**Background**
We supply gantry loaders to builders of machine tools. The loader's wrist needs a pneumatic swivel head that carries two grippers. One takes the finished part out of the lathe, the head makes half a turn, and the other puts the blank in. Chips and coolant reach it.

**Goals**
- Half a turn at 400°/s, each end adjustable by 3° either way.
- 3 N m at 6 bar; supply up to 8 bar.
- 1.5 kg of gripper and part on each face, with a total load inertia up to 0.02 kg m², stopped without a hard blow.
- 800 N of thrust toward the head and 10.4 N m of tilt.
- Four air lines carried through to the grippers.
- Four gripper sensors and both end positions reported through one cable, at 24 V DC and 1 A at most.

**Constraints**
- The gripper faces are square to each other and swap places. At each end one looks straight away from the mounting face.
- Each gripper face has four M6 threads on 40 × 52 mm. Two more lie midway, 52 mm apart, with seats for 10 mm centring sleeves, 3 mm deep. Two M3 air holes are 20 mm apart.
- The mounting face has the same six threads and four hoseless M5 air ports.
- Gripper sensors plug into three-pole M8 sockets.
- Length along the swivel axis: 170 mm with the cable's exit, without its bend.
- The stationary part, with its fittings, fits 165 × 72 mm across the axis.
- The turning part, without grippers, stays inside a 140 mm circle.
- Mass with cable: 2.3 kg at most.
- Electrical parts sealed to IP65.
- 300 heads a year.

The designer's answer:

**Where the axis must lie**

Two faces at right angles that swap places in half a turn leave one choice: the axis bisects them, at 45° to each. The mounting face is then also at 45° to it. I line up three blocks along this axis: a wedge-shaped swivel body, a flat drive housing, and an angle bracket to the machine.

The loads set the scale. Two 1.5 kg masses, taken as points 80 mm from the axis, make 2 × 1.5 × 0.08² = 0.019 kg m², close to the limit. With one side empty and the axis level, the other pulls with 1.5 × 9.81 × 0.08 = 1.2 N m.

**Two racks on one pinion**

A vane drive would be short, but it has corners to seal and little room for braking. I choose rack and pinion. One 22 mm piston gives 0.6 MPa × 380 mm² = 228 N at 6 bar. On a 9.6 mm pitch radius that is 2.2 N m, too little. A single piston would need a bore of about 30 mm, and its whole force would push the pinion sideways. Two opposed 22 mm pistons give 4.4 N m as a pure couple. I allow a quarter for seals and teeth, which leaves about 3.3 N m.

The pinion has 24 teeth of module 0.8, so half a turn takes π × 9.6 = 30.2 mm of stroke. A larger pinion would add torque that I don't need and lengthen both piston and stroke. The bores lie 34 mm apart in a housing 64 mm wide, 91 mm long and 35.5 mm thick.

Pistons and pinion are case-hardened 16MnCr5. At 8 bar each rack pushes with 304 N. In braking, one rack takes the other piston's force, the load's inertia and the weight of a one-sided load: 304 N + 0.5 J / 7.1 mm + 1.2 N m / 9.6 mm = 500 N on average. With a form factor of 0.337 the tooth root sees 500 / (10 × 0.8 × 0.337) = 185 MPa; a peak of twice that is still within this steel. The piston's steel is 21.7 mm across and stays off the bore; split acetal rings carry the side load.

**Stopping half a turn**

Each piston ends on its own M8 × 1 adjuster in the port cover. One turn is 6°, so half a turn of the screw gives the 3° of trim. Hydraulic absorbers in the rear cover reach into the hollow pistons, which costs less length than absorbers behind them. They work over 7.1 mm, the last 42°. At 8 bar the drive puts in 608 N × 7.1 mm = 4.3 J, and the load adds ½ × 0.02 × 7² = 0.5 J. The absorber's 10 J over 8 mm leaves 8.8 J for this stroke. If an adjuster is turned out too far, the other piston lands on the rear cover after 0.8 mm, just before its absorber bottoms at 0.9 mm.

Each port must feed the front of one piston and the rear of the other. Outside hoses would do it, but they would hang in the chips. I drill the passages through the housing, and they cross at two levels in the rear cover. At 400°/s a piston moves at 67 mm/s and draws 25 cm³/s, which passes a 2.5 mm drilling at 5 m/s. The throttles' elbows point toward the machine, since hoses that left the other way would run into the turning circle.

**Carrying the load through a hollow shaft**

A sealed double-row angular contact bearing, 25 × 37 × 10 mm, sits at the output and a 6803 behind the teeth, 33.5 mm apart between centres. The tilt makes a couple of 10.4 / 0.0335 = 310 N. It comes from about 200 N at the body's tip, so the front bearing sees about 510 N, and the rear one 310 N against a static rating of about 0.9 kN. In braking both racks push the pinion the same way, with 304 + 500 N on average. That adds about 370 N at the front bearing and 430 N at the rear one, so the rear one can see about 740 N. At the pinion's flange the same load makes 200 N × 47 mm = 9.4 N m. Over 14 mm to the flange's edge that asks for about 670 N, far less than the preload of the two M5 hub screws. Thrust goes from the pinion's flange through the front bearing to a shoulder in the housing. A single-row 6805 would carry the tilt, but makers often allow such light bearings only a quarter of their static rating in pure thrust, here 650 N of 2.6 kN. Two rows with as many balls each, 3.2 mm instead of 3.5 mm and at 25°, bring that rating to 2 × (3.2 / 3.5)² × cos 25° × 2.6 = 3.9 kN. Tilt and thrust together count as 510 + 0.76 × 800 = 1120 N. The second row takes 3 mm more length, so the swivel body stands 4.5 mm off the housing, and the cams reach out 3.8 mm to its switches.

The bracket is a separate piece because the rear bearing's retaining ring is fitted from behind. Two M6 screws and two dowels hold it. The 200 N at the tip makes 18.2 N m at this joint. Over 20.5 mm to the core's edge that asks for 890 N, far less than the screws' preload.

**Four air lines and ten cores across the joint**

Hoses to the grippers would wind up and snag. The pinion's tail runs in a distributor bore in the bracket instead, with four air grooves between five O-rings. The tail is 16.8 mm and the bore 17.1 mm, so a 0.15 mm gap leaves the contact to the rings. Four drillings in the pinion lead forward to the swivel body, and drillings there lead on to the gripper faces.

A slip ring isn't needed for half a turn. The cable goes through the pinion's 5.6 mm bore. Its gland is screwed to the tail by a holding ring and turns with it, so the twist falls outside, in a spiral and at least 300 mm of free cable.

End switches on the housing would need a second cable. I put two inductive switches in the swivel body, looking back at two steel cams on the housing with a 0.7 mm gap. Each cam slides 2 mm either way, or 3.6°, and so follows the trimmed stop. Four sensor signals, two switch signals and a supply pair for each of two boards make ten cores. The boards sit under two socket blocks; each has a 0.35 A resettable fuse, so the two hold 0.7 A in all.

**Making 300 a year**

Housing, covers, bracket, swivel body and socket blocks are milled from aluminium 6061-T6. At 300 a year a casting die isn't worthwhile, since the bores, seats and threads need cutting anyway. The bores are reamed before the pinion's room breaks into them, then honed to 22.05 mm; hard anodising closes them to 22.00 mm. Slanted faces are cut on an angle plate. Pinion and pistons are turned, with the teeth cut before hardening; the switch plate and cams are milled from C45. Bearings, absorbers, switches, sockets, throttles and seals are bought.

**Putting it together**

Each piston enters with its trailing seal only. The other seal is fitted where its groove stands out at the far end, so no seal crosses the pinion's window. With both pistons flush with the housing's ends, the pinion slides in by hand, in time with the racks. Shim, retaining ring, covers and bracket follow. Plate and cams go on next, then the swivel body, wired on the bench, with its cable fed through the pinion. Adjusters, absorbers and throttles are fitted last and can be changed from outside. A socket block lifts 25 mm on its service loops for unplugging.

**Check against the brief**

- Half a turn with 3° of trim: met. At full trim the absorber uses 7.6 of 8 mm.
- 400°/s: to be tested with the machine's valve and hoses.
- 3 N m at 6 bar: 3.3 N m estimated; to be tested, since the five shaft rings also rub. Their friction has to be worked out; if it takes more than 0.3 N m, the bores must grow.
- 8 bar: the braking energy is covered; pressure tightness is to be tested.
- 1.5 kg a face and 0.02 kg m²: met on braking energy. With one side empty, gravity adds 1.2 N m × 0.74 rad = 0.9 J, so at most 5.7 J stand against 8.8 J. A soft stop isn't shown yet: at 67 mm/s this is an effective mass of 2 × 5.7 / 0.067² = about 2500 kg, for which the maker has to confirm the absorber.
- 10.4 N m of tilt: met at the hub screws, the front bearing and the bracket joint. The rear bearing holds it at rest; in braking it sees about 740 N of its 900 N on average. With the teeth's peak of twice 500 N that becomes 310 + 1304 × 18 / 33.5 = 1010 N: missed. It needs a stronger rear bearing, whose room has to be found, or gentler braking.
- 800 N of thrust: met by estimate. Together with the tilt it counts as 1.1 kN, against about 3.9 kN for the double-row front bearing. Before release this has to be checked against the chosen maker's rating, and the bearing tested at 800 N.
- Four air lines, four sockets, both end signals, one cable and 24 V: met. The 1 A stays open: the fuses trip only at about twice the 0.7 A they hold, so the machine's supply must be limited to 1 A.
- Faces and bolt patterns: met.
- Length: met, 156 mm with the gland.
- Stationary part: 149 × 64 mm over throttles and absorbers. Whether the check valves named below still fit within the 165 mm has to be worked out.
- Turning circle: met, 126 mm.
- Mass: met, 2.0 kg with cable, which leaves 0.28 kg for the check valves and vents.
- IP65: to be tested. O-rings, a cable sleeve and lead bushes close the wiring space.
- Chips and coolant: the front bearing is sealed and shielded by a collar; whether chips lodge in the cams' 0.7 mm gap is to be tested.
- 300 a year: met by the chosen processes.

I accept some weak spots. On a stop only the free piston holds, with 2.2 N m at 6 bar; above that the head gives by its tooth play, about 0.7°. There is no brake, so without air an uneven load can swing. That could catch a hand, so I don't accept it, and holding the load without air is a need still missed: before release each drive port needs a pilot-operated check valve that traps the air when the supply fails, with a hand vent for service once the load is propped. The valves' size and the pilot line from each port to the other's valve have to be worked out; the model has neither valves nor vents yet. Seals leak, so how long this holds the 1.2 N m of a one-sided load has to be tested. The cable's life in twist is untested and stays open too: a cable rated for torsion has to be chosen and proved.

design.py (build123d, millimetres) builds the pieces and their assembly, and ends with product, the parts list, where each made piece names the folder of its shop programs. Its other words: bodies: what moves as one, the first standing still; joins: how the copies of a body hold; joints: a tree, each at 0 in the pose drawn; flexible: thin and springy; stops: copies that meet at the end of a range; couples: gears, screws, belts and cables; followers: pushed along until they touch; cables: drawn only; order: each copy with the way it comes from, and how far; show: about six seconds of the product at work; stands: false if it is held, hung or bolted down; mounted: what a wall, door or bench holds; part_of: the larger machine; in_place: wound, tied or threaded where it sits; yearly: how many are made in a year; spec: the ratings, loads, sizes and flows of such a product; drives: what moves each axis; tools: tool points with their payload; tolerances: datums, sizes and fits that matter, by piece. Part 1 of 3:

FILE: design.py
"""Pneumatic swivel head for two grippers: two rack pistons turn a hollow pinion, and with it the swivel body, by half a turn.

The large pieces are built in the head's own frame: X is the swivel axis, Y runs along the pistons,
and X = 0 is the housing's face toward the swivel body.
"""

import math
from typing import NamedTuple

from build123d import *


ROOT2 = math.sqrt(2)
PX, NX, PY, NY, PZ, NZ = (1, 0, 0), (-1, 0, 0), (0, 1, 0), (0, -1, 0), (0, 0, 1), (0, 0, -1)
BOTH = (1, -1)
ON_BASE = (Align.CENTER, Align.CENTER, Align.MIN)
UNDER_BASE = (Align.CENTER, Align.CENTER, Align.MAX)

# All three blocks
WIDTH = 64
HALF = WIDTH / 2
EDGE, SMALL_EDGE = 0.4, 0.3  # broken edges
DOWEL_PRESS = 0.01  # dowels are captive in blind holes
PITCHES = {3: 0.5, 4: 0.7, 5: 0.8, 6: 1, 8: 1, 10: 1}  # M8 and M10 are fine threads

# Housing
HOUSING_T = 35.5
HOUSING_END = 45.5
BEVEL = 3
BORE_D = 22
BORE_COAT = 0.05  # the bores are honed so much over size, and the hard anodising closes them to BORE_D
HONED_D = BORE_D + BORE_COAT
BORE_X, BORE_Z = 17.5, 17
PINION_ROOM_D = 21.5
LABEL_X, LABEL_L, LABEL_W, LABEL_DEPTH = 17.75, 41, 11.5, 0.3
BOLT_Y, BOLT_SEAT_D, BOLT_SEAT_X = 26, 10.5, 8.5  # screws to the bracket
COLLAR_D = 40  # carries the front bearing's seat on to the bearing's full width
BRACKET_DOWELS_Y = (-17.5, 38)
CORNER_XS, CORNER_Z = (4.5, 31), 27.5  # rear cover's screws
FRONT_DOWEL_X = 4.5
REAR_DOWEL_X, REAR_DOWEL_Z = 5, 6

# Drive air: each port feeds the front of its own piston and the rear of the other
AIR_X = 31
PORT_Z = 9
RISER_Y = -50.5  # cross drilling in the port cover
GALLERY_Z, GALLERY_D = 27, 4.5  # lengthwise drilling in the housing's corner
DROP_Y = 16.5  # cross drilling in the housing
RUN_Z, RUN_D = 6.5, 3  # drilling on to the rear cover
PASSAGE_D = 2.5
FRONT_FEED_X = 25.5
CROSS_YS, CROSS_L, CROSS_MOUTH = (49.2, 53.4), 15.5, 3.8  # the two passages cross at two levels in the rear cover
PLUG_SEAT = (6, 0.8)
RING_SEAT = 0.75  # depth for an O-ring of 1 mm cord
BORE_RING, PORT_RING, FACE_RING = (23, 1), (5, 1), (3, 1)  # O-rings, bore x cord
CHAMBER_DEPTH = 1.4  # its floor stops the piston before the absorber bottoms, if an adjuster is turned out too far

# Covers
PORT_FACE = -57.5
COVER_SCREW_XS, COVER_SCREW_SINK = (8.5, 26.5), 5
NUT_SEAT = (15.5, 2)
NOTCH_DEPTH, NOTCH_Z, NOTCH_R = 2.2, 20, 3
REAR_FACE = 54
RELIEF_Y, RELIEF_XS, RELIEF_Z, RELIEF_R = 50, (8.5, 27), 23, 3.5
PAD_FACE, PAD_Z = 57, 26.5  # seat of the absorbers

# Rack and pinion
MODULE, TEETH, PRESSURE_ANGLE, BACKLASH = 0.8, 24, 20, 0.06
PITCH_R = MODULE * TEETH / 2
TOOTH_PITCH = math.pi * MODULE
SWING = 180
STROKE = math.radians(SWING) * PITCH_R
PISTON_D, PISTON_END = BORE_D - 0.3, 31  # the steel stays off the bore
PISTON_SEAL = (BORE_D, 16, 2.55)
SEAL_GROOVE_Y, SEAL_GROOVE_W = 28.5, 3
GUIDE_RING = (BORE_D, 20, 1.5)  # outside, groove, width; it bears the teeth's side load, and stays clear of the pinion with the piston on the cover
GUIDE_PLAY, GUIDE_SPLIT = 0.02, 1
GUIDE_GROOVE_Y, GUIDE_GROOVE_W = 25.5, 1.6
RACK_PITCH_Z = PITCH_R - BORE_Z
RACK_END, RACK_GAPS = GUIDE_GROOVE_Y - GUIDE_GROOVE_W / 2, 17  # racks, teeth and bores are greased
PISTON_POCKET_D, PISTON_POCKET_DEPTH, PISTON_POCKET_Z = 11, 24, 1  # set off the axis, away from the rack's roots
WRENCH_X, WRENCH_D, WRENCH_DEPTH = 5.3, 2, 3  # a pin wrench clocks the rack by two holes in the stop face
FRONT_BEARING = (25, 37, 10, 28.8, 3.2, (2.8, 7.2))  # 3805, double row for the thrust: bore, outside, width, inner ring's outside, ball, places of the rows
REAR_BEARING = (17, 26, 5, 19.9, 2.8, (2.5,))  # 6803
BEARING_PRESS = 0.01  # one ring of each bearing is tight: the front journal is k5, the rear seat M7
BEARING_SLIP = 0.01  # the other ring slides: the front seat is H7, the rear journal g6
FRONT_SEAT_BAND, REAR_SEAT_BAND = (-0.01, 0.015), (-0.011, 0.01)  # ISO 286 37 H7 and 26 M7, about the seats as drawn
FRONT_BEARING_X = -5.5
FRONT_RELIEF = (33, 0.5)  # clears the inner ring
REAR_BEARING_X = HOUSING_T - REAR_BEARING[2]
FLANGE_X, FLANGE_D, PILOT_PLAY = -8.5, 28.5, 0.02
JOURNAL_END, JOURNAL_BEVEL = 4, 0.6
TEETH_W, TEETH_LEAD = 10, 1  # centred on the pistons' axes; the end that enters the racks is chamfered
TEETH_FROM, TEETH_TO = BORE_X - TEETH_W / 2, BORE_X + (TEETH_W + TEETH_LEAD) / 2
SHIM_T, CIRCLIP_T = 0.5, 1
CIRCLIP_X, CIRCLIP_GROOVE_D, CIRCLIP_GROOVE_W = HOUSING_T + SHIM_T, 16.2, 1.1  # DIN 471
SEAT_END, TAIL_D, TAIL_END = 38.4, 16.8, 76.5
CABLE_BORE = 5.6
HUB_SCREW_Y, HUB_DOWEL_Z = 9, 9.3
FEED_Y, FEED_Z, FEED_RADIAL_D = 3.3, 4.4, 2  # gripper air along the pinion
FEED_DS, FEED_STEP_X = (2.6, 2.4), 30.6  # each passage steps down before the circlip groove and ends at its own air groove
FEED_RING = (2.5, 1)  # O-ring at the flange
FEED_SIDES = ((-1, -1), (1, -1), (1, 1), (-1, 1))  # passages 1 to 4

# Adjusters and absorbers
ADJUSTER_L, ADJUSTER_NOSE, ADJUSTER_KEY, ADJUSTER_SOCKET = 19, (6.5, 1.2), 4, 4
ADJUSTER_TIP_Y = -PISTON_END - STROKE / 2
ABSORBER_THREAD, ABSORBER_FRONT, ABSORBER_L, ABSORBER_STROKE = 10, 23, 48, 8
ABSORBER_Z = BORE_Z + PISTON_POCKET_Z
ABSORBER_ROD_D, ABSORBER_HEAD_D, ABSORBER_WALL = 3, 6.5, 1.5
ADJUSTER_WASHER, ABSORBER_WASHER = (8, 14, 1), (ABSORBER_THREAD, 16, 1.5)  # thread, outside, thickness
ABSORBER_PRESSED = STROKE / 2 + PISTON_END - PISTON_POCKET_DEPTH - (ABSORBER_FRONT - ABSORBER_STROKE)

# Bolt pattern of the gripper faces and the mounting face
BOLT_PITCH, BOLT_ROW_Z = 20, 26
SLEEVE_SEAT = (10, 3)  # for 10 mm centring sleeves

# Angle bracket: its slanted faces cross the axis at these X
MOUNT_APEX, SIDE_APEX = 93, 95
BRACKET_TIP = 86
MOUNT_LAND_Y, SIDE_LAND_Y = 54, -55.5
CORE_Z, LIP_T = 20.5, 9
BASE_END, BASE_RELIEF = HOUSING_END - 1, 0.2  # the base seats on the housing alone, and clears both covers
MOUNT_CENTRE = 34.5  # from the apex along the face
GROOVE_X, GROOVE_PITCH = 45, 6  # first of the four air grooves
GROOVE_W, AIR_GROOVE_D, RING_GROOVE_D = 2, 19, 19.3
SHAFT_RING = (16.5, 1.5)
DISTRIBUTOR_D = TAIL_D + 0.3  # bored; only the O-rings touch the pinion's tail, also when the load tilts it
CIRCLIP_ROOM = (27, 3.2)
FEED_PORT_Z, FEED_DROP_Y, FEED_PORT_D = 12.5, 4.5, 3.3
HOSELESS_AT = (MOUNT_CENTRE, 19.5)  # ports in the mounting face

# Holding ring: screwed into the pinion's tail, it carries the gland, so that the cable turns as a whole and its spiral takes up the half turn
HOLDING_RING_D, HOLDING_RING_L, HOLDING_RING_PLAY = 11.5, 10, 0.5
HOLDING_COLLAR_D, HOLDING_COLLAR_L, HOLDING_FLATS = 15, 4, 13  # a spanner tightens it before the bracket goes on
SPIGOT_THREAD, SPIGOT_L, SPIGOT_RELIEF = 10, 7, (8.6, 1.5)
GLAND_X = TAIL_END + HOLDING_RING_L
DISTRIBUTOR_END = TAIL_END + HOLDING_COLLAR_L + 1

# Swivel body
BODY_BASE, BODY_TIP, BODY_APEX, BODY_END_Y = -4.5, -55.5, -61, 54
BODY_WALL, POCKET_R = 8, 4
POCKET_Z = 21.5  # the pockets' floors
GRIPPER_CENTRE, GRIPPER_AIR_AT, GRIPPER_AIR_Z = 38.5, 34.5, 10  # from the apex along the face
HUB_SCREW_SEAT_X, HUB_SCREW_SEAT_D = -38.5, 10
BEARING_ROOM = (COLLAR_D + 1, 1.5)  # laps over the housing's collar, which keeps chips off the bearing's seal
WELL_Z = 15.5  # floor of the wiring well under each socket block
CABLE_WAY_X, CABLE_WAY_L, CABLE_WAY_W = -25.25, 12.5, 10  # joins the wells, passes a harness plug and holds the cores' service loops
PLUG_BORE, SLEEVE_L = 6, 6
TIP_PLUG_D, TIP_PLUG_L, TIP_PLUG_NECK = PLUG_BORE - 0.04, 24, (5, 4.5)
TIP_RING, TIP_RING_X, TIP_GROOVE_W = (4.5, 1), -45, 1.5  # O-ring, outside the set screws' holes so that it never crosses them
TIP_LOCK_X, TIP_LOCK_RELIEF = -41, (4.5, 9)
GRIPPER_RISER_X = BODY_APEX + GRIPPER_AIR_AT * ROOT2 - FEED_Y

# Position switches in the swivel body, the two cams that they sense, and the plate along which the cams are set
SWITCH_Y, SWITCH_Z, SWITCH_HOLE = 31.5, -10.5, 6.6
SWITCH_D, SWITCH_L = 6.5, 9
SWITCH_LOCK_X = -9
LEAD_HOLE_X, LEAD_HOLE_D, LEAD_HOLE_SLANT, LEAD_HOLE_L = -17.5, 5, 25, 20  # from the lower well to the room behind each switch; it passes the switch's plug
LEAD_BUSH_AT, LEAD_BUSH_L, LEAD_BUSH_SQUEEZE = 14, 5, 0.4  # its outer end lies so far from the switch's axis
PLATE_T, PLATE_Z = 2, 15
PLATE_X = NOTCH_DEPTH - PLATE_T
LUG_T, LUG_X, LUG_Z = 1.5, 4.4, 7
CAM_Z, CAM_TRAVEL = 8.5, 2  # a cam slides so far either way, 3.6 degrees of the swivel; as drawn its switch comes on 2 degrees before the stop
CAM_FOOT_L, CAM_NOSE_Y, CAM_NOSE_W, CAM_H, CAM_R = 10, -27, 6, 4, 2.2
CAM_PLAY, RECESS_R = 0.1, 3.5
PLATE_SCREW_Y, PLATE_SCREW_Z = -51.5, 10.5
PLATE_PLAY, LUG_PLAY = 0.5, 0.15

# Socket blocks and their boards
BLOCK_TOP, BLOCK_BASE, BLOCK_TIP, BLOCK_APEX, BLOCK_END_Y = 33, -5, -36, -38.5, 27
BLOCK_SCREW_X, BLOCK_SCREW_Y, BLOCK_SCREW_SEAT = -9, 23, (6, 3.6)
BLOCK_EDGE = 0.25
BLOCK_WALL, BLOCK_ROOF, BLOCK_ROOM_Y, BLOCK_ROOM_R = 3.2, 2.5, 17.5, 3.2
BLOCK_CORD, BLOCK_GROOVE_W = 1, 1.5  # O-ring in the middle of the rim
SOCKET_X, SOCKET_Y, SOCKET_HOLE = -17, 8.5, 8.1
SOCKET_D, SOCKET_H, SOCKET_HEX, SOCKET_HEX_H = 9.5, 8.7, 10, 2
SOCKET_TAIL, SOCKET_THREAD_L, SOCKET_PIN_L = 5, 4.7, 2.8  # the insert keeps the board off the shell
SOCKET_NUT_D, SOCKET_NUT_H, SOCKET_NUT_SLOT = 11, 2, (1.3, 0.8)
CONTACT_COLLAR = (0.8, 2)  # radius and length, moulded into the insert
SOCKET_NOSE_D, SOCKET_PIN_R = 5.2, 1.7  # IEC 61076-2-104
SOCKET_PINS = [(SOCKET_PIN_R, 0), (-SOCKET_PIN_R, 0), (0, SOCKET_PIN_R)]  # poles 1, 3 and 4
BOARD_T, BOARD_GAP = 1.6, 0.5
BOARD_Z = BLOCK_TOP - SOCKET_TAIL
HARNESS_X, SWITCH_HEADER_X, SWITCH_HEADER_Y = -25, -11.5, 11.5
SWITCH_CONNECTOR = (2.9, 5, 4.25, 6.3)  # JST SH, 3 poles: width, length, height, height with its plug
HARNESS_CONNECTOR = (3.2, 9.25, 4.2, 5.7)  # Molex PicoBlade, 6 poles, likewise
HARNESS_PITCH, HARNESS_POLES, HARNESS_DRILL, HARNESS_SHIFT = 1.25, 6, 0.5, -0.45  # its body lies so far off the row of pins
PLUG_GRIP = 0.06  # friction lock

# Fittings
THROTTLE_RISE, THROTTLE_CUBE, THROTTLE_H = 7.8, 9.8, 20.7
THROTTLE_TUBE_D, THROTTLE_TUBE_END, THROTTLE_COLLAR_END = 10, 15.3, 18.6
THROTTLE_TURNS = (12, 12)  # the hoses leave toward the machine, side by side and clear of the cable
GLAND_HEX, GLAND_BODY_L, GLAND_NUT_END, GLAND_END, GLAND_THREAD_L = 11, 8.8, 11.7, 14.3, 6

# Cable
CABLE_D, CORE_D, LEAD_D = 5.2, 1, 1.6
JACKET_END_X = -18.5
LOOP_R, LOOP_Z, LOOP_LANE = 3.25, 11, 0.8  # the cores' service loops: radius, middle, and their spacing across the cable way
LEAD_LOOP_R, LEAD_LOOP_Y = 4.8, 6  # the switch leads' service loops
SPIRAL_X, SPIRAL_R, SPIRAL_PITCH = 102.5, 14, 5.4
LEAD_IN = [([116, -16, 28], [0.5, -1, 0]), ([130, -49, 28.5], [0.2, -1, 0])]
COIL_X, COIL_Y, COIL_OVAL = 74, -118, 3
COIL = [(55.5, 25.5), (51, 19.5), (53.5, 15.5), (54, 27.5), (51.5, 22), (49.5, 14), (59, 15), (59.5, 28.5), (60, 22), (62.5, 9.5), (59.5, 5), (54, 22.5),
        (53, 16.5), (55, 9.5), (54, 8), (56.5, 17.5), (58, 16.5), (59.5, 15)]  # radius and height at each quarter turn
TIE_R, TIE_W, TIE_T, TIE_HEAD, TIE_Z, TIE_AT = 7.3, 4.8, 1.3, (8, 7.9, 5.6), 20.5, 4
CABLE_END = (62, -177, 15)
FERRULE_X, FERRULE_Y, FERRULE_Z, FERRULE_L = 27, -165, 20.5, 5
CORES = ["red", "pink", "blue", "white", "green", "yellow", "brown", "black", "violet", "grey"]
TINTS = {"pink": "#e8b4c0", "violet": "#6a2fa0"}


class Holes(NamedTuple):
    """A pattern of like holes. Depths are measured from the face, to the end of the full diameter."""

    name: str
    at: list
    into: tuple
    d: float
    depth: float
    thread: float = 0
    thread_depth: float = 0
    seat: tuple = ()  # flat counterbore: diameter, depth
    lead: float = 0.25  # chamfer at the mouth
    reamed: bool = False
    point: float = 140  # the drill's point; 180 leaves a flat floor
    clear: float = 0  # the counterbore goes on so far outside a slanted face


def tapped(name, at, into, size, thread_depth, depth=None, **more):
    pitch = PITCHES[size]
    return Holes(name, at, into, round(size - pitch, 2), depth or thread_depth + 2 * pitch, size, thread_depth, **more)


def drilled(name, at, into, d, depth, lead=0):
    """A plain air passage, drilled in a jig."""
    return Holes(name, at, into, d, depth, lead=lead, point=118)


def ring_seat(ring):
    return (ring[0] + 2 * ring[1], RING_SEAT)


def cut_holes(patterns):
    """Cuts the patterns out of the part that is being built."""
    for h in patterns:
        steps = [(d / 2, depth) for d, depth in (h.seat or (0, 0), (h.thread, h.thread_depth), (h.d, h.depth)) if d]
        steps = [s for k, s in enumerate(steps) if k == 0 or s[1] > steps[k - 1][1]]
        outline, top = [(0, -h.clear), (steps[0][0] + h.lead, -h.clear)], h.lead or None
        for r, depth in steps:
            outline += [(r, top)] * (top is not None) + [(r, depth)] * (depth > (top or 0))
            top = depth
        outline.append((0, max(top, h.lead) + (h.d / 2 / math.tan(math.radians(h.point / 2)) if h.point < 180 else 0)))
        with BuildPart(mode=Mode.PRIVATE) as tool:
            with BuildSketch(Plane.XZ):
                Polygon(*outline, align=None)
            revolve(axis=Axis.Z)
        with Locations(*[Plane(p, z_dir=h.into) for p in h.at]):
            add(tool.part, mode=Mode.SUBTRACT)


def rounded(corners):
    """A face from corners (u, v) or (u, v, radius)."""
    with BuildSketch(mode=Mode.PRIVATE) as face:
        Polygon(*[c[:2] for c in corners], align=None)
        for u, v, r in (c for c in corners if len(c) > 2):
            fillet(face.vertices().sort_by_distance((u, v, 0))[0], r)
    return face.sketch


def turned(outline, axis=Axis.Z):
    """A solid of revolution from (radius, height) points."""
    with BuildPart(mode=Mode.PRIVATE) as part:
        with BuildSketch(Plane(origin=(0, 0, 0), x_dir=(0, 1, 0), z_dir=Vector(0, 1, 0).cross(axis.direction)) if axis == Axis.X else Plane.XY if axis == Axis.Y else Plane.XZ):
            Polygon(*outline, align=None)
        revolve(axis=axis)
    return part.part


def across(y):
    """The X-Z plane at y; its normal points to -Y."""
    return Plane.XZ.offset(-y)


# ---------------------------------------------------------------- housing and covers

SECTION = [(0, HALF - BEVEL), (0, BEVEL - HALF), (BEVEL, -HALF), (HOUSING_T - BEVEL, -HALF), (HOUSING_T, BEVEL - HALF),
           (HOUSING_T, HALF - BEVEL), (HOUSING_T - BEVEL, HALF), (BEVEL, HALF)]
CAM_FOOT_Y = CAM_PLAY - HOUSING_END
CAM_SCREW_Y = CAM_FOOT_Y + CAM_FOOT_L / 2
RECESS_Y, RECESS_Z = CAM_NOSE_Y + PLATE_PLAY, PLATE_Z + CAM_TRAVEL + PLATE_PLAY
CAM_RECESS = [(-HOUSING_END - 10, -RECESS_Z), (RECESS_Y, -RECESS_Z, RECESS_R), (RECESS_Y, RECESS_Z, RECESS_R), (-HOUSING_END - 10, RECESS_Z)]


def pair(x, y, z):
    return [(x, y, s * z) for s in BOTH]


def corner_screws(y):
    return [p for x in CORNER_XS for p in pair(x, y, CORNER_Z)]


HOUSING_HOLES = [
    Holes("piston bores", pair(BORE_X, -HOUSING_END, BORE_Z), PY, HONED_D, 2 * HOUSING_END, lead=0.5, reamed=True),
    Holes("bore lead-ins", pair(BORE_X, HOUSING_END, BORE_Z), NY, HONED_D, 0, lead=0.5, point=180),
    tapped("port cover threads", [(x, -HOUSING_END, 0) for x in COVER_SCREW_XS], PY, 6, 10.5, 12.2),
    Holes("port cover dowels", pair(FRONT_DOWEL_X, -HOUSING_END, CORNER_Z), PY, 3 - DOWEL_PRESS, 5, reamed=True),
    tapped("rear cover threads", corner_screws(HOUSING_END), NY, 4, 9),
    Holes("rear cover dowels", pair(REAR_DOWEL_X, HOUSING_END, REAR_DOWEL_Z), NY, 3 - DOWEL_PRESS, 5, reamed=True),
    Holes("bracket screws", [(0, s * BOLT_Y, 0) for s in BOTH], PX, 6.6, HOUSING_T, seat=(BOLT_SEAT_D, BOLT_SEAT_X), lead=0),
    tapped("cam threads", pair(NOTCH_DEPTH, CAM_SCREW_Y, CAM_Z), PX, 3, 4.8, 5.6),
    Holes("bracket dowels", [(HOUSING_T, y, 0) for y in BRACKET_DOWELS_Y], NX, 4 - DOWEL_PRESS, 7, reamed=True),
    *[tapped("drilling plug", [(AIR_X, DROP_Y, s * HALF)], (0, 0, -s), 4, 5, 7, seat=PLUG_SEAT, lead=0) for s in BOTH],
]
HOUSING_PASSAGES = [
    drilled("corner galleries", pair(AIR_X, -HOUSING_END, GALLERY_Z), PY, GALLERY_D, HOUSING_END + DROP_Y),
    *[drilled("drop", [(AIR_X, DROP_Y, s * HALF)], (0, 0, -s), PASSAGE_D, HALF - RUN_Z) for s in BOTH],
    drilled("rear runs", pair(AIR_X, HOUSING_END, RUN_Z), NY, RUN_D, HOUSING_END - DROP_Y),
]
HOUSING_SEATS = [
    Holes("front bearing seat", [(FRONT_BEARING_X, 0, 0)], PX, FRONT_RELIEF[0], FRONT_BEARING[2] + FRONT_RELIEF[1], seat=(FRONT_BEARING[1] + BEARING_SLIP, FRONT_BEARING[2]), lead=0.3, point=180),
    Holes("rear bearing seat", [(HOUSING_T, 0, 0)], NX, PINION_ROOM_D, HOUSING_T, seat=(REAR_BEARING[1] - BEARING_PRESS, REAR_BEARING[2]), lead=0.5, point=180),
]


def make_housing():
    with BuildPart() as housing:
        with BuildSketch(across(0)):
            Polygon(*SECTION, align=None)
        extrude(amount=HOUSING_END, both=True)
        with BuildSketch(Plane.YZ):  # collar round the front bearing
            Circle(COLLAR_D / 2)
        extrude(amount=FRONT_BEARING_X)
        with BuildSketch(Plane.YZ):  # recess for the switch cams
            add(rounded(CAM_RECESS))
        extrude(amount=NOTCH_DEPTH, mode=Mode.SUBTRACT)
        with BuildSketch(Plane.XY.offset(HALF)):  # recess for the type label
            with Locations((LABEL_X, 0)):
                SlotOverall(LABEL_L, LABEL_W, rotation=90)
        extrude(amount=-LABEL_DEPTH, mode=Mode.SUBTRACT)
        cut_holes(HOUSING_SEATS + HOUSING_HOLES + HOUSING_PASSAGES)
    return housing.part


def chambers(y, into):
    return Holes("chambers with O-ring seats", pair(BORE_X, y, BORE_Z), into, BORE_D, CHAMBER_DEPTH, seat=ring_seat(BORE_RING), lead=0, point=180)


PORT_T = -HOUSING_END - PORT_FACE
PORT_COVER_CHAMBERS = chambers(-HOUSING_END, NY)
PORT_COVER_HOLES = [
    Holes("cover screws", [(x, PORT_FACE, 0) for x in COVER_SCREW_XS], PY, 6.6, PORT_T, seat=(11, COVER_SCREW_SINK), lead=0),
    tapped("adjuster threads", pair(BORE_X, PORT_FACE, BORE_Z), PY, 8, PORT_T, PORT_T, seat=NUT_SEAT, lead=0),
    tapped("ports A and B", pair(AIR_X, PORT_FACE, PORT_Z), PY, 5, 6, 8),
    Holes("gallery ports", pair(AIR_X, -HOUSING_END, GALLERY_Z), NY, PASSAGE_D, -HOUSING_END - RISER_Y, seat=ring_seat(PORT_RING), lead=0),
    Holes("chamber feeds", pair(FRONT_FEED_X, -HOUSING_END, BORE_Z), NY, PASSAGE_D, -HOUSING_END - RISER_Y + 1, lead=0),
    Holes("dowel holes", pair(FRONT_DOWEL_X, -HOUSING_END, CORNER_Z), NY, 3.05, 4.5, reamed=True),
    *[tapped("riser", [(AIR_X, RISER_Y, s * HALF)], (0, 0, -s), 4, 5, HALF - PORT_Z, seat=PLUG_SEAT, lead=0) for s in BOTH],
    tapped("cross feeds", pair(HOUSING_T, RISER_Y, BORE_Z), NX, 3, 4.5, HOUSING_T - FRONT_FEED_X),
    tapped("switch plate threads", pair(NOTCH_DEPTH, PLATE_SCREW_Y, PLATE_SCREW_Z), PX, 3, 7),
]


def make_port_cover():
    with BuildPart() as cover:
        with BuildSketch(across(-HOUSING_END)):
            Polygon(*SECTION, align=None)
        extrude(amount=PORT_T)
        chamfer(cover.faces().sort_by(Axis.Y)[0].edges(), EDGE)
        with BuildSketch(across(-HOUSING_END)):  # notch for the switch plate
            with Locations((NOTCH_DEPTH - NOTCH_R, 0)):
                SlotCenterToCenter(2 * NOTCH_Z, 2 * NOTCH_R, rotation=90)
        extrude(amount=PORT_T, mode=Mode.SUBTRACT)
        cut_holes([PORT_COVER_CHAMBERS] + PORT_COVER_HOLES)
    return cover.part


def crossing(side):
    """Mouth and direction of the slanted passage that takes one side's air to the other side's bore."""
    out = CROSS_MOUTH / ROOT2
    return (AIR_X + out, CROSS_YS[side < 0], side * (RUN_Z + out)), (-1 / ROOT2, 0, -side / ROOT2)


REAR_COVER_CHAMBERS = chambers(HOUSING_END, PY)
REAR_COVER_HOLES = [
    Holes("cover screws", corner_screws(RELIEF_Y), NY, 4.5, RELIEF_Y - HOUSING_END, lead=0),
    tapped("absorber threads", pair(BORE_X, PAD_FACE, ABSORBER_Z), NY, ABSORBER_THREAD, PAD_FACE - HOUSING_END, PAD_FACE - HOUSING_END),
    Holes("dowel holes", pair(REAR_DOWEL_X, HOUSING_END, REAR_DOWEL_Z), PY, 3.05, 4.5, reamed=True),
    *[Holes("air inlet", [(AIR_X, HOUSING_END, s * RUN_Z)], PY, PASSAGE_D, y - HOUSING_END, seat=ring_seat(FACE_RING), lead=0) for s, y in zip(BOTH, CROSS_YS)],
    *[Holes("chamber feed", [(AIR_X - CROSS_L, HOUSING_END, s * (RUN_Z - CROSS_L))], PY, PASSAGE_D, y - HOUSING_END, lead=0) for s, y in zip(BOTH, CROSS_YS)],
]
REAR_COVER_CROSSINGS = [tapped("crossing", [crossing(s)[0]], crossing(s)[1], 3, 4, CROSS_MOUTH + CROSS_L * ROOT2 + 1, lead=0, point=118) for s in BOTH]
CROSSING_SPOT_D = 5


def make_rear_cover():
    with BuildPart() as cover:
        with BuildSketch(across(HOUSING_END)):
            Polygon(*SECTION, align=None)
        extrude(amount=HOUSING_END - PAD_FACE)
        with BuildSketch(across(REAR_FACE)):  # ledges beside the absorbers' pad
            with Locations(*[(HOUSING_T / 2, s * HALF) for s in BOTH]):
                Rectangle(2 * HOUSING_T, 2 * (HALF - PAD_Z))
        extrude(amount=REAR_FACE - PAD_FACE, mode=Mode.SUBTRACT)
        with BuildSketch(across(RELIEF_Y)):  # reliefs for the screw heads
            with Locations(*[(x, s * HALF) for x in (0, HOUSING_T) for s in BOTH]):
                RectangleRounded(2 * RELIEF_XS[0], 2 * (HALF - RELIEF_Z), RELIEF_R)
        extrude(amount=RELIEF_Y - PAD_FACE, mode=Mode.SUBTRACT)
        with Locations(*[Plane(h.at[0], z_dir=h.into) for h in REAR_COVER_CROSSINGS]):  # spot faces
            Cylinder(CROSSING_SPOT_D / 2, 2 * CROSSING_SPOT_D, align=UNDER_BASE, mode=Mode.SUBTRACT)
        cut_holes([REAR_COVER_CHAMBERS] + REAR_COVER_HOLES + REAR_COVER_CROSSINGS)
    return cover.part


# ---------------------------------------------------------------- angle bracket

INTO_MOUNT, INTO_SIDE = (-1 / ROOT2, -1 / ROOT2, 0), (-1 / ROOT2, 1 / ROOT2, 0)
LIP_APEX = MOUNT_APEX - LIP_T * ROOT2
BRACKET_OUTLINE = [(HOUSING_T, SIDE_LAND_Y), (SIDE_APEX + SIDE_LAND_Y, SIDE_LAND_Y), (BRACKET_TIP, BRACKET_TIP - SIDE_APEX),
                   (BRACKET_TIP, MOUNT_APEX - BRACKET_TIP), (MOUNT_APEX - MOUNT_LAND_Y, MOUNT_LAND_Y), (HOUSING_T, MOUNT_LAND_Y)]
LIP_OUTLINE = [(HOUSING_T, LIP_APEX - HOUSING_T), (BRACKET_TIP, LIP_APEX - BRACKET_TIP), *BRACKET_OUTLINE[3:]]
AIR_GROOVES = [GROOVE_X + k * GROOVE_PITCH for k in range(4)]
RING_GROOVES = [GROOVE_X + (k - 0.5) * GROOVE_PITCH for k in range(5)]
FEED_DROPS = [(x, FEED_DROP_Y * (1 if k > 1 else -1), 1 if k % 2 else -1) for k, x in enumerate(AIR_GROOVES)]  # x, y and side of each groove's drilling


def on_mount(along, z):
    return (MOUNT_APEX - along / ROOT2, along / ROOT2, z)


def side_port(x, y, side):
    """Where the port that leads to a groove's drilling opens in the side face."""
    reach = (SIDE_APEX - x + y) / 2
    return (x + reach, y - reach, side * FEED_PORT_Z)


def feed_ports():
    """For each passage: its side port and its hoseless port, which meet inside the core."""
    for k, (x, y, side) in enumerate(FEED_DROPS):
        along = HOSELESS_AT[k // 2]
        to_drop, to_hoseless = (SIDE_APEX - x + y) / ROOT2, (SIDE_APEX - MOUNT_APEX) / ROOT2 + along
        yield (side_port(x, y, side), max(to_drop, to_hoseless) + 1), (on_mount(along, side * FEED_PORT_Z), (MOUNT_APEX - x - y) / ROOT2)


BRACKET_HOLES = [
    tapped("housing screws", [(HOUSING_T, s * BOLT_Y, 0) for s in BOTH], PX, 6, 15),
    Holes("dowel holes", [(HOUSING_T, y, 0) for y in BRACKET_DOWELS_Y], PX, 4.03, 6.5, reamed=True),
    Holes("distributor bore", [(HOUSING_T, 0, 0)], PX, DISTRIBUTOR_D, DISTRIBUTOR_END - HOUSING_T, reamed=True, lead=0),
    Holes("holding ring's bore", [(BRACKET_TIP, 0, 0)], NX, HOLDING_RING_D + HOLDING_RING_PLAY, BRACKET_TIP - DISTRIBUTOR_END),
    tapped("mounting threads", [on_mount(MOUNT_CENTRE + k * BOLT_PITCH, s * BOLT_ROW_Z) for k in BOTH for s in BOTH], INTO_MOUNT, 6, LIP_T, LIP_T),
    tapped("centring seats", [on_mount(MOUNT_CENTRE, s * BOLT_ROW_Z) for s in BOTH], INTO_MOUNT, 6, LIP_T, LIP_T, seat=SLEEVE_SEAT, reamed=True),
    tapped("side ports", [port[0] for port, _ in feed_ports()], INTO_SIDE, 5, 6),
    tapped("hoseless ports", [port[0] for _, port in feed_ports()], INTO_MOUNT, 5, 6),
    *[tapped("groove drillings", [(x, y, s * CORE_Z) for x, y, side in FEED_DROPS if side == s], (0, 0, -s), 3, 5, CORE_Z - 7) for s in BOTH],
]
BRACKET_PASSAGES = [
    *[drilled("side passage", [at], INTO_SIDE, FEED_PORT_D, depth) for (at, depth), _ in feed_ports()],
    *[drilled("hoseless passage", [at], INTO_MOUNT, FEED_PORT_D, depth) for _, (at, depth) in feed_ports()],
]
DISTRIBUTOR_LEAD = 0.7


def make_angle_bracket():
    with BuildPart() as bracket:
        with BuildSketch():  # mounting flange
            Polygon(*LIP_OUTLINE, align=None)
        extrude(amount=HALF, both=True)
        chamfer([e for k in (0, -1) for e in bracket.faces().sort_by(Axis.Z)[k].edges()], EDGE)
        with BuildSketch():  # core
            Polygon(*BRACKET_OUTLINE, align=None)
        extrude(amount=CORE_Z, both=True)
        port_side = bracket.faces().sort_by_distance((SIDE_APEX - HALF, -HALF, 0))[0]
        chamfer(port_side.edges().filter_by(Plane.XY), SMALL_EDGE)
        with BuildSketch(Plane.YZ.offset(HOUSING_T)):  # reliefs over the covers
            with Locations(*[(s * (BASE_END + HALF), 0) for s in BOTH]):
                Rectangle(WIDTH, 2 * WIDTH)
        extrude(amount=BASE_RELIEF, mode=Mode.SUBTRACT)
        cut_holes([Holes("circlip room", [(HOUSING_T, 0, 0)], PX, *CIRCLIP_ROOM, lead=0, point=180),
                   Holes("lead-in", [(HOUSING_T + CIRCLIP_ROOM[1], 0, 0)], PX, DISTRIBUTOR_D, 0, lead=DISTRIBUTOR_LEAD, point=180)])
        for places, d in ((AIR_GROOVES, AIR_GROOVE_D), (RING_GROOVES, RING_GROOVE_D)):
            with Locations(*[Plane.YZ.offset(x) for x in places]):
                Cylinder(d / 2, GROOVE_W, mode=Mode.SUBTRACT)
        cut_holes(BRACKET_HOLES + BRACKET_PASSAGES)
    return bracket.part


# ---------------------------------------------------------------- swivel body

POCKET_APEX = BODY_APEX + BODY_WALL * ROOT2
BODY_OUTLINE = [(BODY_BASE, -BODY_END_Y), (BODY_BASE, BODY_END_Y), (BODY_APEX + BODY_END_Y, BODY_END_Y), (BODY_TIP, BODY_TIP - BODY_APEX),
                (BODY_TIP, BODY_APEX - BODY_TIP), (BODY_APEX + BODY_END_Y, -BODY_END_Y)]
BODY_POCKET = [(POCKET_APEX, 0, POCKET_R), (POCKET_APEX + WIDTH, -WIDTH), (POCKET_APEX + WIDTH, WIDTH)]


def block_shape(inset, end_y, radius=()):
    """The socket block's outline, set in from its outside."""
    apex, base, tip = BLOCK_APEX + inset * ROOT2, BLOCK_BASE - inset, BLOCK_TIP + inset
    nose = [(apex, 0, *radius)] if radius else [(tip, tip - apex), (tip, apex - tip)]
    return [(base, -end_y, *radius), (base, end_y, *radius), (apex + end_y, end_y, *radius), *nose, (apex + end_y, -end_y, *radius)]


def around_room(out):
    """The outline of the board's room, so far further out."""
    return block_shape(BLOCK_WALL - out, BLOCK_ROOM_Y + out, (BLOCK_ROOM_R + out,))


BLOCK_ROOM = around_room(0)


def into_lead_hole(side):
    return (0, side * math.cos(math.radians(LEAD_HOLE_SLANT)), math.sin(math.radians(LEAD_HOLE_SLANT)))


def on_lead_hole(side, back):
    """A point on the lead hole's axis, so far from the switch's."""
    return tuple(a - back * b for a, b in zip((LEAD_HOLE_X, side * SWITCH_Y, SWITCH_Z), into_lead_hole(side)))


def on_gripper_face(side, along, z):
    return (BODY_APEX + along / ROOT2, side * along / ROOT2, z)


def into_gripper_face(side):
    return (1 / ROOT2, -side / ROOT2, 0)


def feeds(x):
    return [(x, a * FEED_Y, b * FEED_Z) for a, b in FEED_SIDES]


BODY_PILOT = Holes("pilot for the pinion's flange", [(BODY_BASE - BEARING_ROOM[1], 0, 0)], NX, FLANGE_D, BODY_BASE - BEARING_ROOM[1] - FLANGE_X, lead=0.4, point=180)
BODY_SCREW_SEATS = Holes("hub screw seats", [(BODY_TIP, s * HUB_SCREW_Y, 0) for s in BOTH], PX, HUB_SCREW_SEAT_D, HUB_SCREW_SEAT_X - BODY_TIP, lead=0, point=180, clear=1)
BODY_HOLES = [
    Holes("hub screws", [(FLANGE_X, s * HUB_SCREW_Y, 0) for s in BOTH], NX, 5.5, FLANGE_X - HUB_SCREW_SEAT_X + 0.5, lead=0),
    Holes("hub dowel", [(FLANGE_X, 0, HUB_DOWEL_Z)], NX, 3.03, 4.5, reamed=True),
    Holes("air inlets", feeds(FLANGE_X), NX, PASSAGE_D, FLANGE_X - GRIPPER_RISER_X, seat=ring_seat(FEED_RING), lead=0),
    Holes("cable throat", [(FLANGE_X, 0, 0)], NX, CABLE_BORE, FLANGE_X - JACKET_END_X - SLEEVE_L + 1, lead=0),
    Holes("switch bores", [(BODY_BASE, s * SWITCH_Y, SWITCH_Z) for s in BOTH], NX, SWITCH_HOLE, BODY_BASE - BODY_APEX - SWITCH_Y + SWITCH_HOLE / 2 + 0.5),
    Holes("plug bore", [(BODY_TIP, 0, 0)], PX, PLUG_BORE, JACKET_END_X + SLEEVE_L + 0.5 - BODY_TIP, lead=0.5, reamed=True),
    tapped("switch lock threads", [(SWITCH_LOCK_X, s * SWITCH_Y, -POCKET_Z) for s in BOTH], PZ, 3, POCKET_Z + SWITCH_Z - 1.5, POCKET_Z + SWITCH_Z),
]
for s in BOTH:
    BODY_HOLES += [
        tapped("gripper threads", [on_gripper_face(s, GRIPPER_CENTRE + k * BOLT_PITCH, t * BOLT_ROW_Z) for k in BOTH for t in BOTH], into_gripper_face(s), 6, BODY_WALL, BODY_WALL),
        tapped("centring seats", [on_gripper_face(s, GRIPPER_CENTRE, t * BOLT_ROW_Z) for t in BOTH], into_gripper_face(s), 6, BODY_WALL, BODY_WALL, seat=SLEEVE_SEAT, reamed=True),
        tapped("gripper air ports", [on_gripper_face(s, GRIPPER_AIR_AT, t * GRIPPER_AIR_Z) for t in BOTH], into_gripper_face(s), 3, 5),
        tapped("air risers", [(GRIPPER_RISER_X, t * FEED_Y, s * WELL_Z) for t in BOTH], (0, 0, -s), 3, 4, WELL_Z - FEED_Z + 0.5),
        tapped("block threads", [(BLOCK_SCREW_X, t * BLOCK_SCREW_Y, s * POCKET_Z) for t in BOTH], (0, 0, -s), 3, 7.5),
        tapped("plug lock thread", [(TIP_LOCK_X, 0, s * POCKET_Z)], (0, 0, -s), 4, POCKET_Z - 1, POCKET_Z, seat=TIP_LOCK_RELIEF),
    ]
BODY_PASSAGES = [drilled("gripper air", [on_gripper_face(s, GRIPPER_AIR_AT, t * GRIPPER_AIR_Z) for t in BOTH], into_gripper_face(s), PASSAGE_D, GRIPPER_AIR_AT - FEED_Y * ROOT2) for s in BOTH]
LEAD_HOLES = [drilled("switch lead", [on_lead_hole(s, LEAD_HOLE_L + 1)], into_lead_hole(s), LEAD_HOLE_D, LEAD_HOLE_L) for s in BOTH]


def make_swivel_body():
    with BuildPart() as body:
        with BuildSketch():
            Polygon(*BODY_OUTLINE, align=None)
        extrude(amount=HALF, both=True)
        chamfer([e for k in (0, -1) for e in body.faces().sort_by(Axis.Z)[k].edges()], EDGE)
        for z in (POCKET_Z, -HALF):  # pockets for the socket blocks
            with BuildSketch(Plane.XY.offset(z)):
                add(rounded(BODY_POCKET))
            extrude(amount=HALF - POCKET_Z, dir=PZ, mode=Mode.SUBTRACT)
        for z in (WELL_Z, -POCKET_Z):  # wiring wells
            with BuildSketch(Plane.XY.offset(z)):
                add(rounded(BLOCK_ROOM))
            extrude(amount=POCKET_Z - WELL_Z, dir=PZ, mode=Mode.SUBTRACT)
        with BuildSketch():  # cable way
            with Locations((CABLE_WAY_X, 0)):
                SlotOverall(CABLE_WAY_L, CABLE_WAY_W)
        extrude(amount=WELL_Z, both=True, mode=Mode.SUBTRACT)
        cut_holes([Holes("bearing room", [(BODY_BASE, 0, 0)], NX, *BEARING_ROOM, lead=0, point=180), BODY_PILOT, BODY_SCREW_SEATS])
        cut_holes(BODY_HOLES + BODY_PASSAGES + LEAD_HOLES)
    return body.part


# ---------------------------------------------------------------- rack pistons and pinion

PISTON_GROOVES = [(GUIDE_GROOVE_Y, GUIDE_GROOVE_W, GUIDE_RING[1]), (SEAL_GROOVE_Y, SEAL_GROOVE_W, PISTON_SEAL[1])]  # middle, width, diameter
PISTON_POCKET = Holes("absorber pocket", [(0, PISTON_END, PISTON_POCKET_Z)], NY, PISTON_POCKET_D, PISTON_POCKET_DEPTH, lead=0.5, point=180)
WRENCH_HOLES = drilled("pin wrench holes", [(s * WRENCH_X, -PISTON_END, 0) for s in BOTH], PY, WRENCH_D, WRENCH_DEPTH)


def make_rack_piston():
    r = PISTON_D / 2
    half = [p for y, w, d in PISTON_GROOVES for p in ((r, y - w / 2), (d / 2, y - w / 2), (d / 2, y + w / 2), (r, y + w / 2))]
    half += [(r, PISTON_END - EDGE), (r - EDGE, PISTON_END), (0, PISTON_END)]
    slope, tip, root = math.tan(math.radians(PRESSURE_ANGLE)), RACK_PITCH_Z - MODULE, RACK_PITCH_Z + 1.25 * MODULE
    gap = TOOTH_PITCH / 4 + BACKLASH / 2
    with BuildPart() as piston:
        add(turned([(u, -v) for u, v in half[::-1]] + half, Axis.Y))
        with Locations((0, 0, tip)):  # flat for the rack
            Box(BORE_D, 2 * RACK_END, BORE_D, align=UNDER_BASE, mode=Mode.SUBTRACT)
        with BuildSketch(Plane.YZ):  # tooth gaps
            with GridLocations(TOOTH_PITCH, 1, RACK_GAPS, 1):
                Polygon((-gap - MODULE * slope, tip), (gap + MODULE * slope, tip), (gap - 1.25 * MODULE * slope, root), (1.25 * MODULE * slope - gap, root), align=None)
        extrude(amount=BORE_D / 2, both=True, mode=Mode.SUBTRACT)
        cut_holes([PISTON_POCKET, WRENCH_HOLES])
    return piston.part


def gear_outline():
    """Involute teeth, one of them on the sketch's first axis."""
    base, tip, root = PITCH_R * math.cos(math.radians(PRESSURE_ANGLE)), PITCH_R + MODULE, PITCH_R - 1.25 * MODULE
    involute = lambda r: math.tan(math.acos(base / r)) - math.acos(base / r)
    half = lambda r: (TOOTH_PITCH / 2 - BACKLASH) / 2 / PITCH_R + involute(PITCH_R) - involute(max(r, base))
    at = lambda r, a: (r * math.cos(a), r * math.sin(a))
    radii, step = [base + (tip - base) * (k / 4) ** 1.5 for k in range(5)], 2 * math.pi / TEETH
    with BuildSketch(mode=Mode.PRIVATE) as gear:
        with BuildLine():
            for a in (k * step for k in range(TEETH)):
                for s in BOTH:
                    Line(at(root, a + s * half(root)), at(base, a + s * half(base)))
                    Spline(*[at(r, a + s * half(r)) for r in radii])
                ThreePointArc(at(tip, a - half(tip)), at(tip, a), at(tip, a + half(tip)))
                ThreePointArc(at(root, a + half(root)), at(root, a + step / 2), at(root, a + step - half(root)))
        make_face()
    return gear.sketch


JOURNAL_D, SHAFT_D = FRONT_BEARING[0] + BEARING_PRESS, REAR_BEARING[0] - BEARING_SLIP
SHAFT_R = SHAFT_D / 2
FEED_R = math.hypot(FEED_Y, FEED_Z)
PINION_HOLES = [
    tapped("hub threads", [(FLANGE_X, s * HUB_SCREW_Y, 0) for s in BOTH], PX, 5, 6.3, 7.6),
    Holes("hub dowel", [(FLANGE_X, 0, HUB_DOWEL_Z)], PX, 3 - DOWEL_PRESS, 5, reamed=True),
]

PINION_PASSAGES = [
    drilled("air, first step", feeds(FLANGE_X), PX, FEED_DS[0], FEED_STEP_X - FLANGE_X),
    *[drilled("air, second step", [p], PX, FEED_DS[1], x + FEED_RADIAL_D / 2 - FEED_STEP_X) for x, p in zip(AIR_GROOVES, feeds(FEED_STEP_X))],
    *[drilled("air, from the groove", [(x, y * TAIL_D / 2 / FEED_R, z * TAIL_D / 2 / FEED_R)], (0, -y / FEED_R, -z / FEED_R), FEED_RADIAL_D, TAIL_D / 2 - FEED_R, lead=0.3)
      for x, (_, y, z) in zip(AIR_GROOVES, feeds(0))],
]
TAIL_THREAD = tapped("holding ring's thread", [(TAIL_END, 0, 0)], NX, SPIGOT_THREAD, SPIGOT_L + 1, SPIGOT_L + 2.6)
TAIL_BEVEL = (0.4, 1.2)  # lead-in for the O-rings


def make_pinion():
    pilot, journal, tail, groove = (FLANGE_D - PILOT_PLAY) / 2, JOURNAL_D / 2, TAIL_D / 2, CIRCLIP_GROOVE_D / 2
    with BuildPart() as pinion:
        add(turned([(CABLE_BORE / 2, FLANGE_X), (pilot - 0.4, FLANGE_X), (pilot, FLANGE_X + 0.4), (pilot, FRONT_BEARING_X),
                    (journal, FRONT_BEARING_X), (journal, JOURNAL_END - JOURNAL_BEVEL), (journal - JOURNAL_BEVEL, JOURNAL_END), (SHAFT_R, JOURNAL_END),
                    (SHAFT_R, CIRCLIP_X), (groove, CIRCLIP_X), (groove, CIRCLIP_X + CIRCLIP_GROOVE_W), (SHAFT_R, CIRCLIP_X + CIRCLIP_GROOVE_W),
                    (SHAFT_R, SEAT_END), (tail, SEAT_END + 0.3), (tail, TAIL_END - TAIL_BEVEL[1]), (tail - TAIL_BEVEL[0], TAIL_END), (CABLE_BORE / 2, TAIL_END)], Axis.X))
        with BuildSketch(Plane.YZ.offset(TEETH_FROM)):
            add(gear_outline())
            Circle(CABLE_BORE / 2, mode=Mode.SUBTRACT)
        extrude(amount=TEETH_TO - TEETH_FROM)
        tip = PITCH_R + MODULE
        add(turned([(tip + TEETH_LEAD, TEETH_TO - 2 * TEETH_LEAD), (tip + TEETH_LEAD, TEETH_TO), (tip - TEETH_LEAD, TEETH_TO)], Axis.X), mode=Mode.SUBTRACT)  # lead-in of the teeth
        cut_holes([TAIL_THREAD] + PINION_HOLES + PINION_PASSAGES)
    return pinion.part


# ---------------------------------------------------------------- small made pieces

ADJUSTER_PILOT = Holes("pilot and chip room", [(0, 0, ADJUSTER_L)], NZ, ADJUSTER_KEY + 0.1, ADJUSTER_SOCKET + 1.5, lead=0.4)


def make_adjuster():
    """M8 x 1 stop screw; z = 0 is the tip on which the piston lands."""
    nose, length = ADJUSTER_NOSE[0] / 2, ADJUSTER_NOSE[1]
    with BuildPart() as screw:
        add(turned([(0, 0), (nose - 0.3, 0), (nose, 0.3), (nose, length), (4, length + 4 - nose), (4, ADJUSTER_L - 0.6), (3.4, ADJUSTER_L), (0, ADJUSTER_L)]))
        with BuildSketch(Plane.XY.offset(ADJUSTER_L)):
            RegularPolygon(ADJUSTER_KEY / 2, 6, major_radius=False)
        extrude(amount=-ADJUSTER_SOCKET, mode=Mode.SUBTRACT)
        cut_holes([ADJUSTER_PILOT])
    return screw.part


TIP_PLUG_THREAD = tapped("pulling thread", [(0, 0, 0)], NZ, 4, 6.5)


def make_tip_plug():
    r, neck, lock, ring = TIP_PLUG_D / 2, TIP_PLUG_NECK[0] / 2, BODY_TIP - TIP_LOCK_X, BODY_TIP - TIP_RING_X
    with BuildPart() as plug:
        add(turned([(0, 0), (0, -TIP_PLUG_L), (r - 0.5, -TIP_PLUG_L), (r, 0.5 - TIP_PLUG_L), (r, lock - TIP_PLUG_NECK[1] / 2), (neck, lock - TIP_PLUG_NECK[1] / 2),
                    (neck, lock + TIP_PLUG_NECK[1] / 2), (r, lock + TIP_PLUG_NECK[1] / 2), (r, -0.2), (r - 0.2, 0)]))
        add(tube(TIP_RING[0], 2 * TIP_PLUG_D, ring - TIP_GROOVE_W / 2, ring + TIP_GROOVE_W / 2), mode=Mode.SUBTRACT)  # O-ring groove
        cut_holes([TIP_PLUG_THREAD])
    return plug.part


HOLDING_RING_THREAD = tapped("gland thread", [(0, 0, 0)], NZ, 8, 7, 8.5)


def make_holding_ring():
    """z = 0 is the face on which the gland sits."""
    r, collar, spigot, neck, bore = HOLDING_RING_D / 2, HOLDING_COLLAR_D / 2, SPIGOT_THREAD / 2, SPIGOT_RELIEF[0] / 2, CABLE_BORE / 2
    seat = -HOLDING_RING_L
    shoulder, relief, end = seat + HOLDING_COLLAR_L, seat - SPIGOT_RELIEF[1], seat - SPIGOT_L
    with BuildPart() as ring:
        add(turned([(bore, 0), (bore, end + EDGE), (bore + EDGE, end), (neck, end), (spigot, end + spigot - neck), (spigot, relief), (neck, relief), (neck, seat),
                    (collar - SMALL_EDGE, seat), (collar, seat + SMALL_EDGE), (collar, shoulder - SMALL_EDGE), (collar - SMALL_EDGE, shoulder), (r, shoulder),
                    (r, -SMALL_EDGE), (r - SMALL_EDGE, 0)]))
        with Locations(*[(0, s * HOLDING_FLATS, seat) for s in BOTH]):  # spanner flats
            Box(HOLDING_COLLAR_D, HOLDING_FLATS, HOLDING_COLLAR_L, align=ON_BASE, mode=Mode.SUBTRACT)
        cut_holes([HOLDING_RING_THREAD])
    return ring.part


PLATE_OUTLINE = [(PORT_FACE - LUG_T, -PLATE_Z), (-HOUSING_END, -PLATE_Z), (-HOUSING_END, PLATE_Z), (PORT_FACE - LUG_T, PLATE_Z)]
PLATE_HOLES = Holes("countersunk holes", pair(PLATE_X, PLATE_SCREW_Y, PLATE_SCREW_Z), PX, 3.4, PLATE_T, lead=1.7)  # ISO 10642 M3


def make_switch_plate():
    with BuildPart() as plate:
        with BuildSketch(Plane.YZ.offset(PLATE_X)):
            Polygon(*PLATE_OUTLINE, align=None)
        extrude(amount=LUG_X - PLATE_X)
        with BuildSketch(Plane.YZ.offset(NOTCH_DEPTH)):  # leaves the two lugs that hook over the port cover
            with Locations((PORT_FACE - LUG_PLAY + HALF, 0)):
                Rectangle(WIDTH, WIDTH)
            Rectangle(4 * WIDTH, 2 * LUG_Z)
        extrude(amount=LUG_X - NOTCH_DEPTH, mode=Mode.SUBTRACT)
        cut_holes([PLATE_HOLES])
    return plate.part


CAM_FOOT_W, CAM_STEP_Y, CAM_END_Y = 2 * (PLATE_Z - CAM_Z), CAM_FOOT_L / 2, CAM_NOSE_Y - CAM_SCREW_Y
CAM_HALF = [(CAM_FOOT_W / 2, -CAM_STEP_Y), (CAM_FOOT_W / 2, CAM_STEP_Y), (CAM_NOSE_W / 2, CAM_STEP_Y, CAM_R), (CAM_NOSE_W / 2, CAM_END_Y)]
CAM_OUTLINE = CAM_HALF + [(-x, *rest) for x, *rest in CAM_HALF[::-1]]


def make_switch_cam():
    """z = 0 is its seat, the origin lies under the middle of its slot, and its nose points to +y."""
    with BuildPart() as cam:
        with BuildSketch():
            add(rounded(CAM_OUTLINE))
        extrude(amount=PLATE_T + CAM_H)
        with Locations((0, 0, PLATE_T)):  # the foot lies lower than the nose
            Box(CAM_FOOT_W, CAM_FOOT_L, CAM_H, align=ON_BASE, mode=Mode.SUBTRACT)
        with BuildSketch():  # slot
            SlotCenterToCenter(2 * CAM_TRAVEL, PLATE_HOLES.d)
        extrude(amount=PLATE_T, mode=Mode.SUBTRACT)
        with BuildSketch(Plane.XY.offset(PLATE_T)):  # its countersink
            SlotCenterToCenter(2 * CAM_TRAVEL, PLATE_HOLES.d + 2 * PLATE_HOLES.lead)
        extrude(amount=-PLATE_HOLES.lead, taper=45, mode=Mode.SUBTRACT)
    return cam.part


BLOCK_OUTLINE = block_shape(0, BLOCK_END_Y)
BLOCK_RING_PATH = around_room(BLOCK_WALL / 2)
BOARD_OUTLINE = around_room(-BOARD_GAP)
BLOCK_HOLES = [
    Holes("screw holes", [(BLOCK_SCREW_X, s * BLOCK_SCREW_Y, BLOCK_TOP) for s in BOTH], NZ, 3.4, BLOCK_TOP - POCKET_Z, seat=BLOCK_SCREW_SEAT, lead=0),
    Holes("socket holes", [(SOCKET_X, s * SOCKET_Y, BLOCK_TOP) for s in BOTH], NZ, SOCKET_HOLE, BLOCK_ROOF),
]


def make_socket_block():
    with BuildPart() as block:
        with BuildSketch(Plane.XY.offset(POCKET_Z)):
            Polygon(*BLOCK_OUTLINE, align=None)
        extrude(amount=BLOCK_TOP - POCKET_Z)
        chamfer(block.faces().sort_by(Axis.Z)[-1].edges(), BLOCK_EDGE)
        with BuildSketch(Plane.XY.offset(POCKET_Z)):  # room for the board
            add(rounded(BLOCK_ROOM))
        extrude(amount=BLOCK_TOP - BLOCK_ROOF - POCKET_Z, mode=Mode.SUBTRACT)
        with BuildSketch(Plane.XY.offset(POCKET_Z)):  # O-ring groove in the rim
            add(rounded(around_room((BLOCK_WALL + BLOCK_GROOVE_W) / 2)))
            add(rounded(around_room((BLOCK_WALL - BLOCK_GROOVE_W) / 2)), mode=Mode.SUBTRACT)
        extrude(amount=RING_SEAT, dir=PZ, mode=Mode.SUBTRACT)
        cut_holes(BLOCK_HOLES)
    return block.part


BOARD_PINS = [[(SOCKET_X + u, -(s * SOCKET_Y + v)) for u, v in SOCKET_PINS] for s in BOTH]  # the board hangs face down
BOARD_DRILL = 1.2


def make_connector_board():
    with BuildPart() as board:
        with BuildSketch():
            add(rounded(BOARD_OUTLINE))
            with Locations(*BOARD_PINS[0], *BOARD_PINS[1]):
                Circle(BOARD_DRILL / 2, mode=Mode.SUBTRACT)
            with Locations((HARNESS_X, 0)), GridLocations(1, HARNESS_PITCH, 1, HARNESS_POLES):
                Circle(HARNESS_DRILL / 2, mode=Mode.SUBTRACT)
        extrude(amount=BOARD_T)
    return board.part


# ---------------------------------------------------------------- standard parts

CAP_HEADS = {3: (5.5, 2.5), 4: (7, 3), 5: (8.5, 4), 6: (10, 5)}  # ISO 4762: head, key


def cut_key(z, key, depth):
    with BuildSketch(Plane.XY.offset(z), mode=Mode.PRIVATE) as hexagon:
        RegularPolygon(key / 2, 6, major_radius=False)
    extrude(hexagon.sketch, amount=-depth, mode=Mode.SUBTRACT)


def hexagon(flats, z0, z1, bore=0):
    """A hexagon with turned-off corners."""
    corner, bevel = flats / math.sqrt(3) + 0.05, min(0.045 * flats, (z1 - z0) / 4)
    with BuildPart(mode=Mode.PRIVATE) as nut:
        with BuildSketch(Plane.XY.offset(z0)):
            RegularPolygon(flats / 2, 6, major_radius=False)
        extrude(amount=z1 - z0)
        add(turned([(bore / 2, z0), (flats / 2 - 0.05, z0), (corner, z0 + bevel), (corner, z1 - bevel), (flats / 2 - 0.05, z1), (bore / 2, z1)]), mode=Mode.INTERSECT)
    return nut.part


def tube(bore, outside, z0, z1):
    return turned([(bore / 2, z0), (outside / 2, z0), (outside / 2, z1), (bore / 2, z1)])


def cap_screw(d, length):
    (head, key), tip = CAP_HEADS[d], min(0.12 * d, 0.6)
    with BuildPart() as screw:
        add(turned([(0, -length), (d / 2 - tip, -length), (d / 2, tip - length), (d / 2, 0), (head / 2, 0), (head / 2, 0.9 * d), (head / 2 - 0.09 * d, d), (0, d)]))
        cut_key(d, key, 0.55 * d)
    return screw.part


def set_screw(d, length):
    with BuildPart() as screw:
        add(turned([(0, -length), (0.38 * d, -length), (d / 2, 0.12 * d - length), (d / 2, 0), (0, 0)]))
        cut_key(0, d / 2, 0.39 * min(length, 1.3 * d))
    return screw.part


def dowel(d, length):
    return turned([(0, 0), (d / 2 - 0.3, 0), (d / 2, 0.3), (d / 2, length - 0.3), (d / 2 - 0.3, length), (0, length)])


def o_ring(bore, cord):
    with BuildPart() as ring:
        Torus((bore + cord) / 2, cord / 2)
    return ring.part


def bearing_inner(size):
    bore, outside, width, land, ball, rows = size
    with BuildPart() as ring:
        add(tube(bore, land, 0, width))
        with Locations(*[(0, 0, z) for z in rows]):  # raceways
            Torus((bore + outside) / 4, ball / 2 + 0.04, mode=Mode.SUBTRACT)
    return ring.part
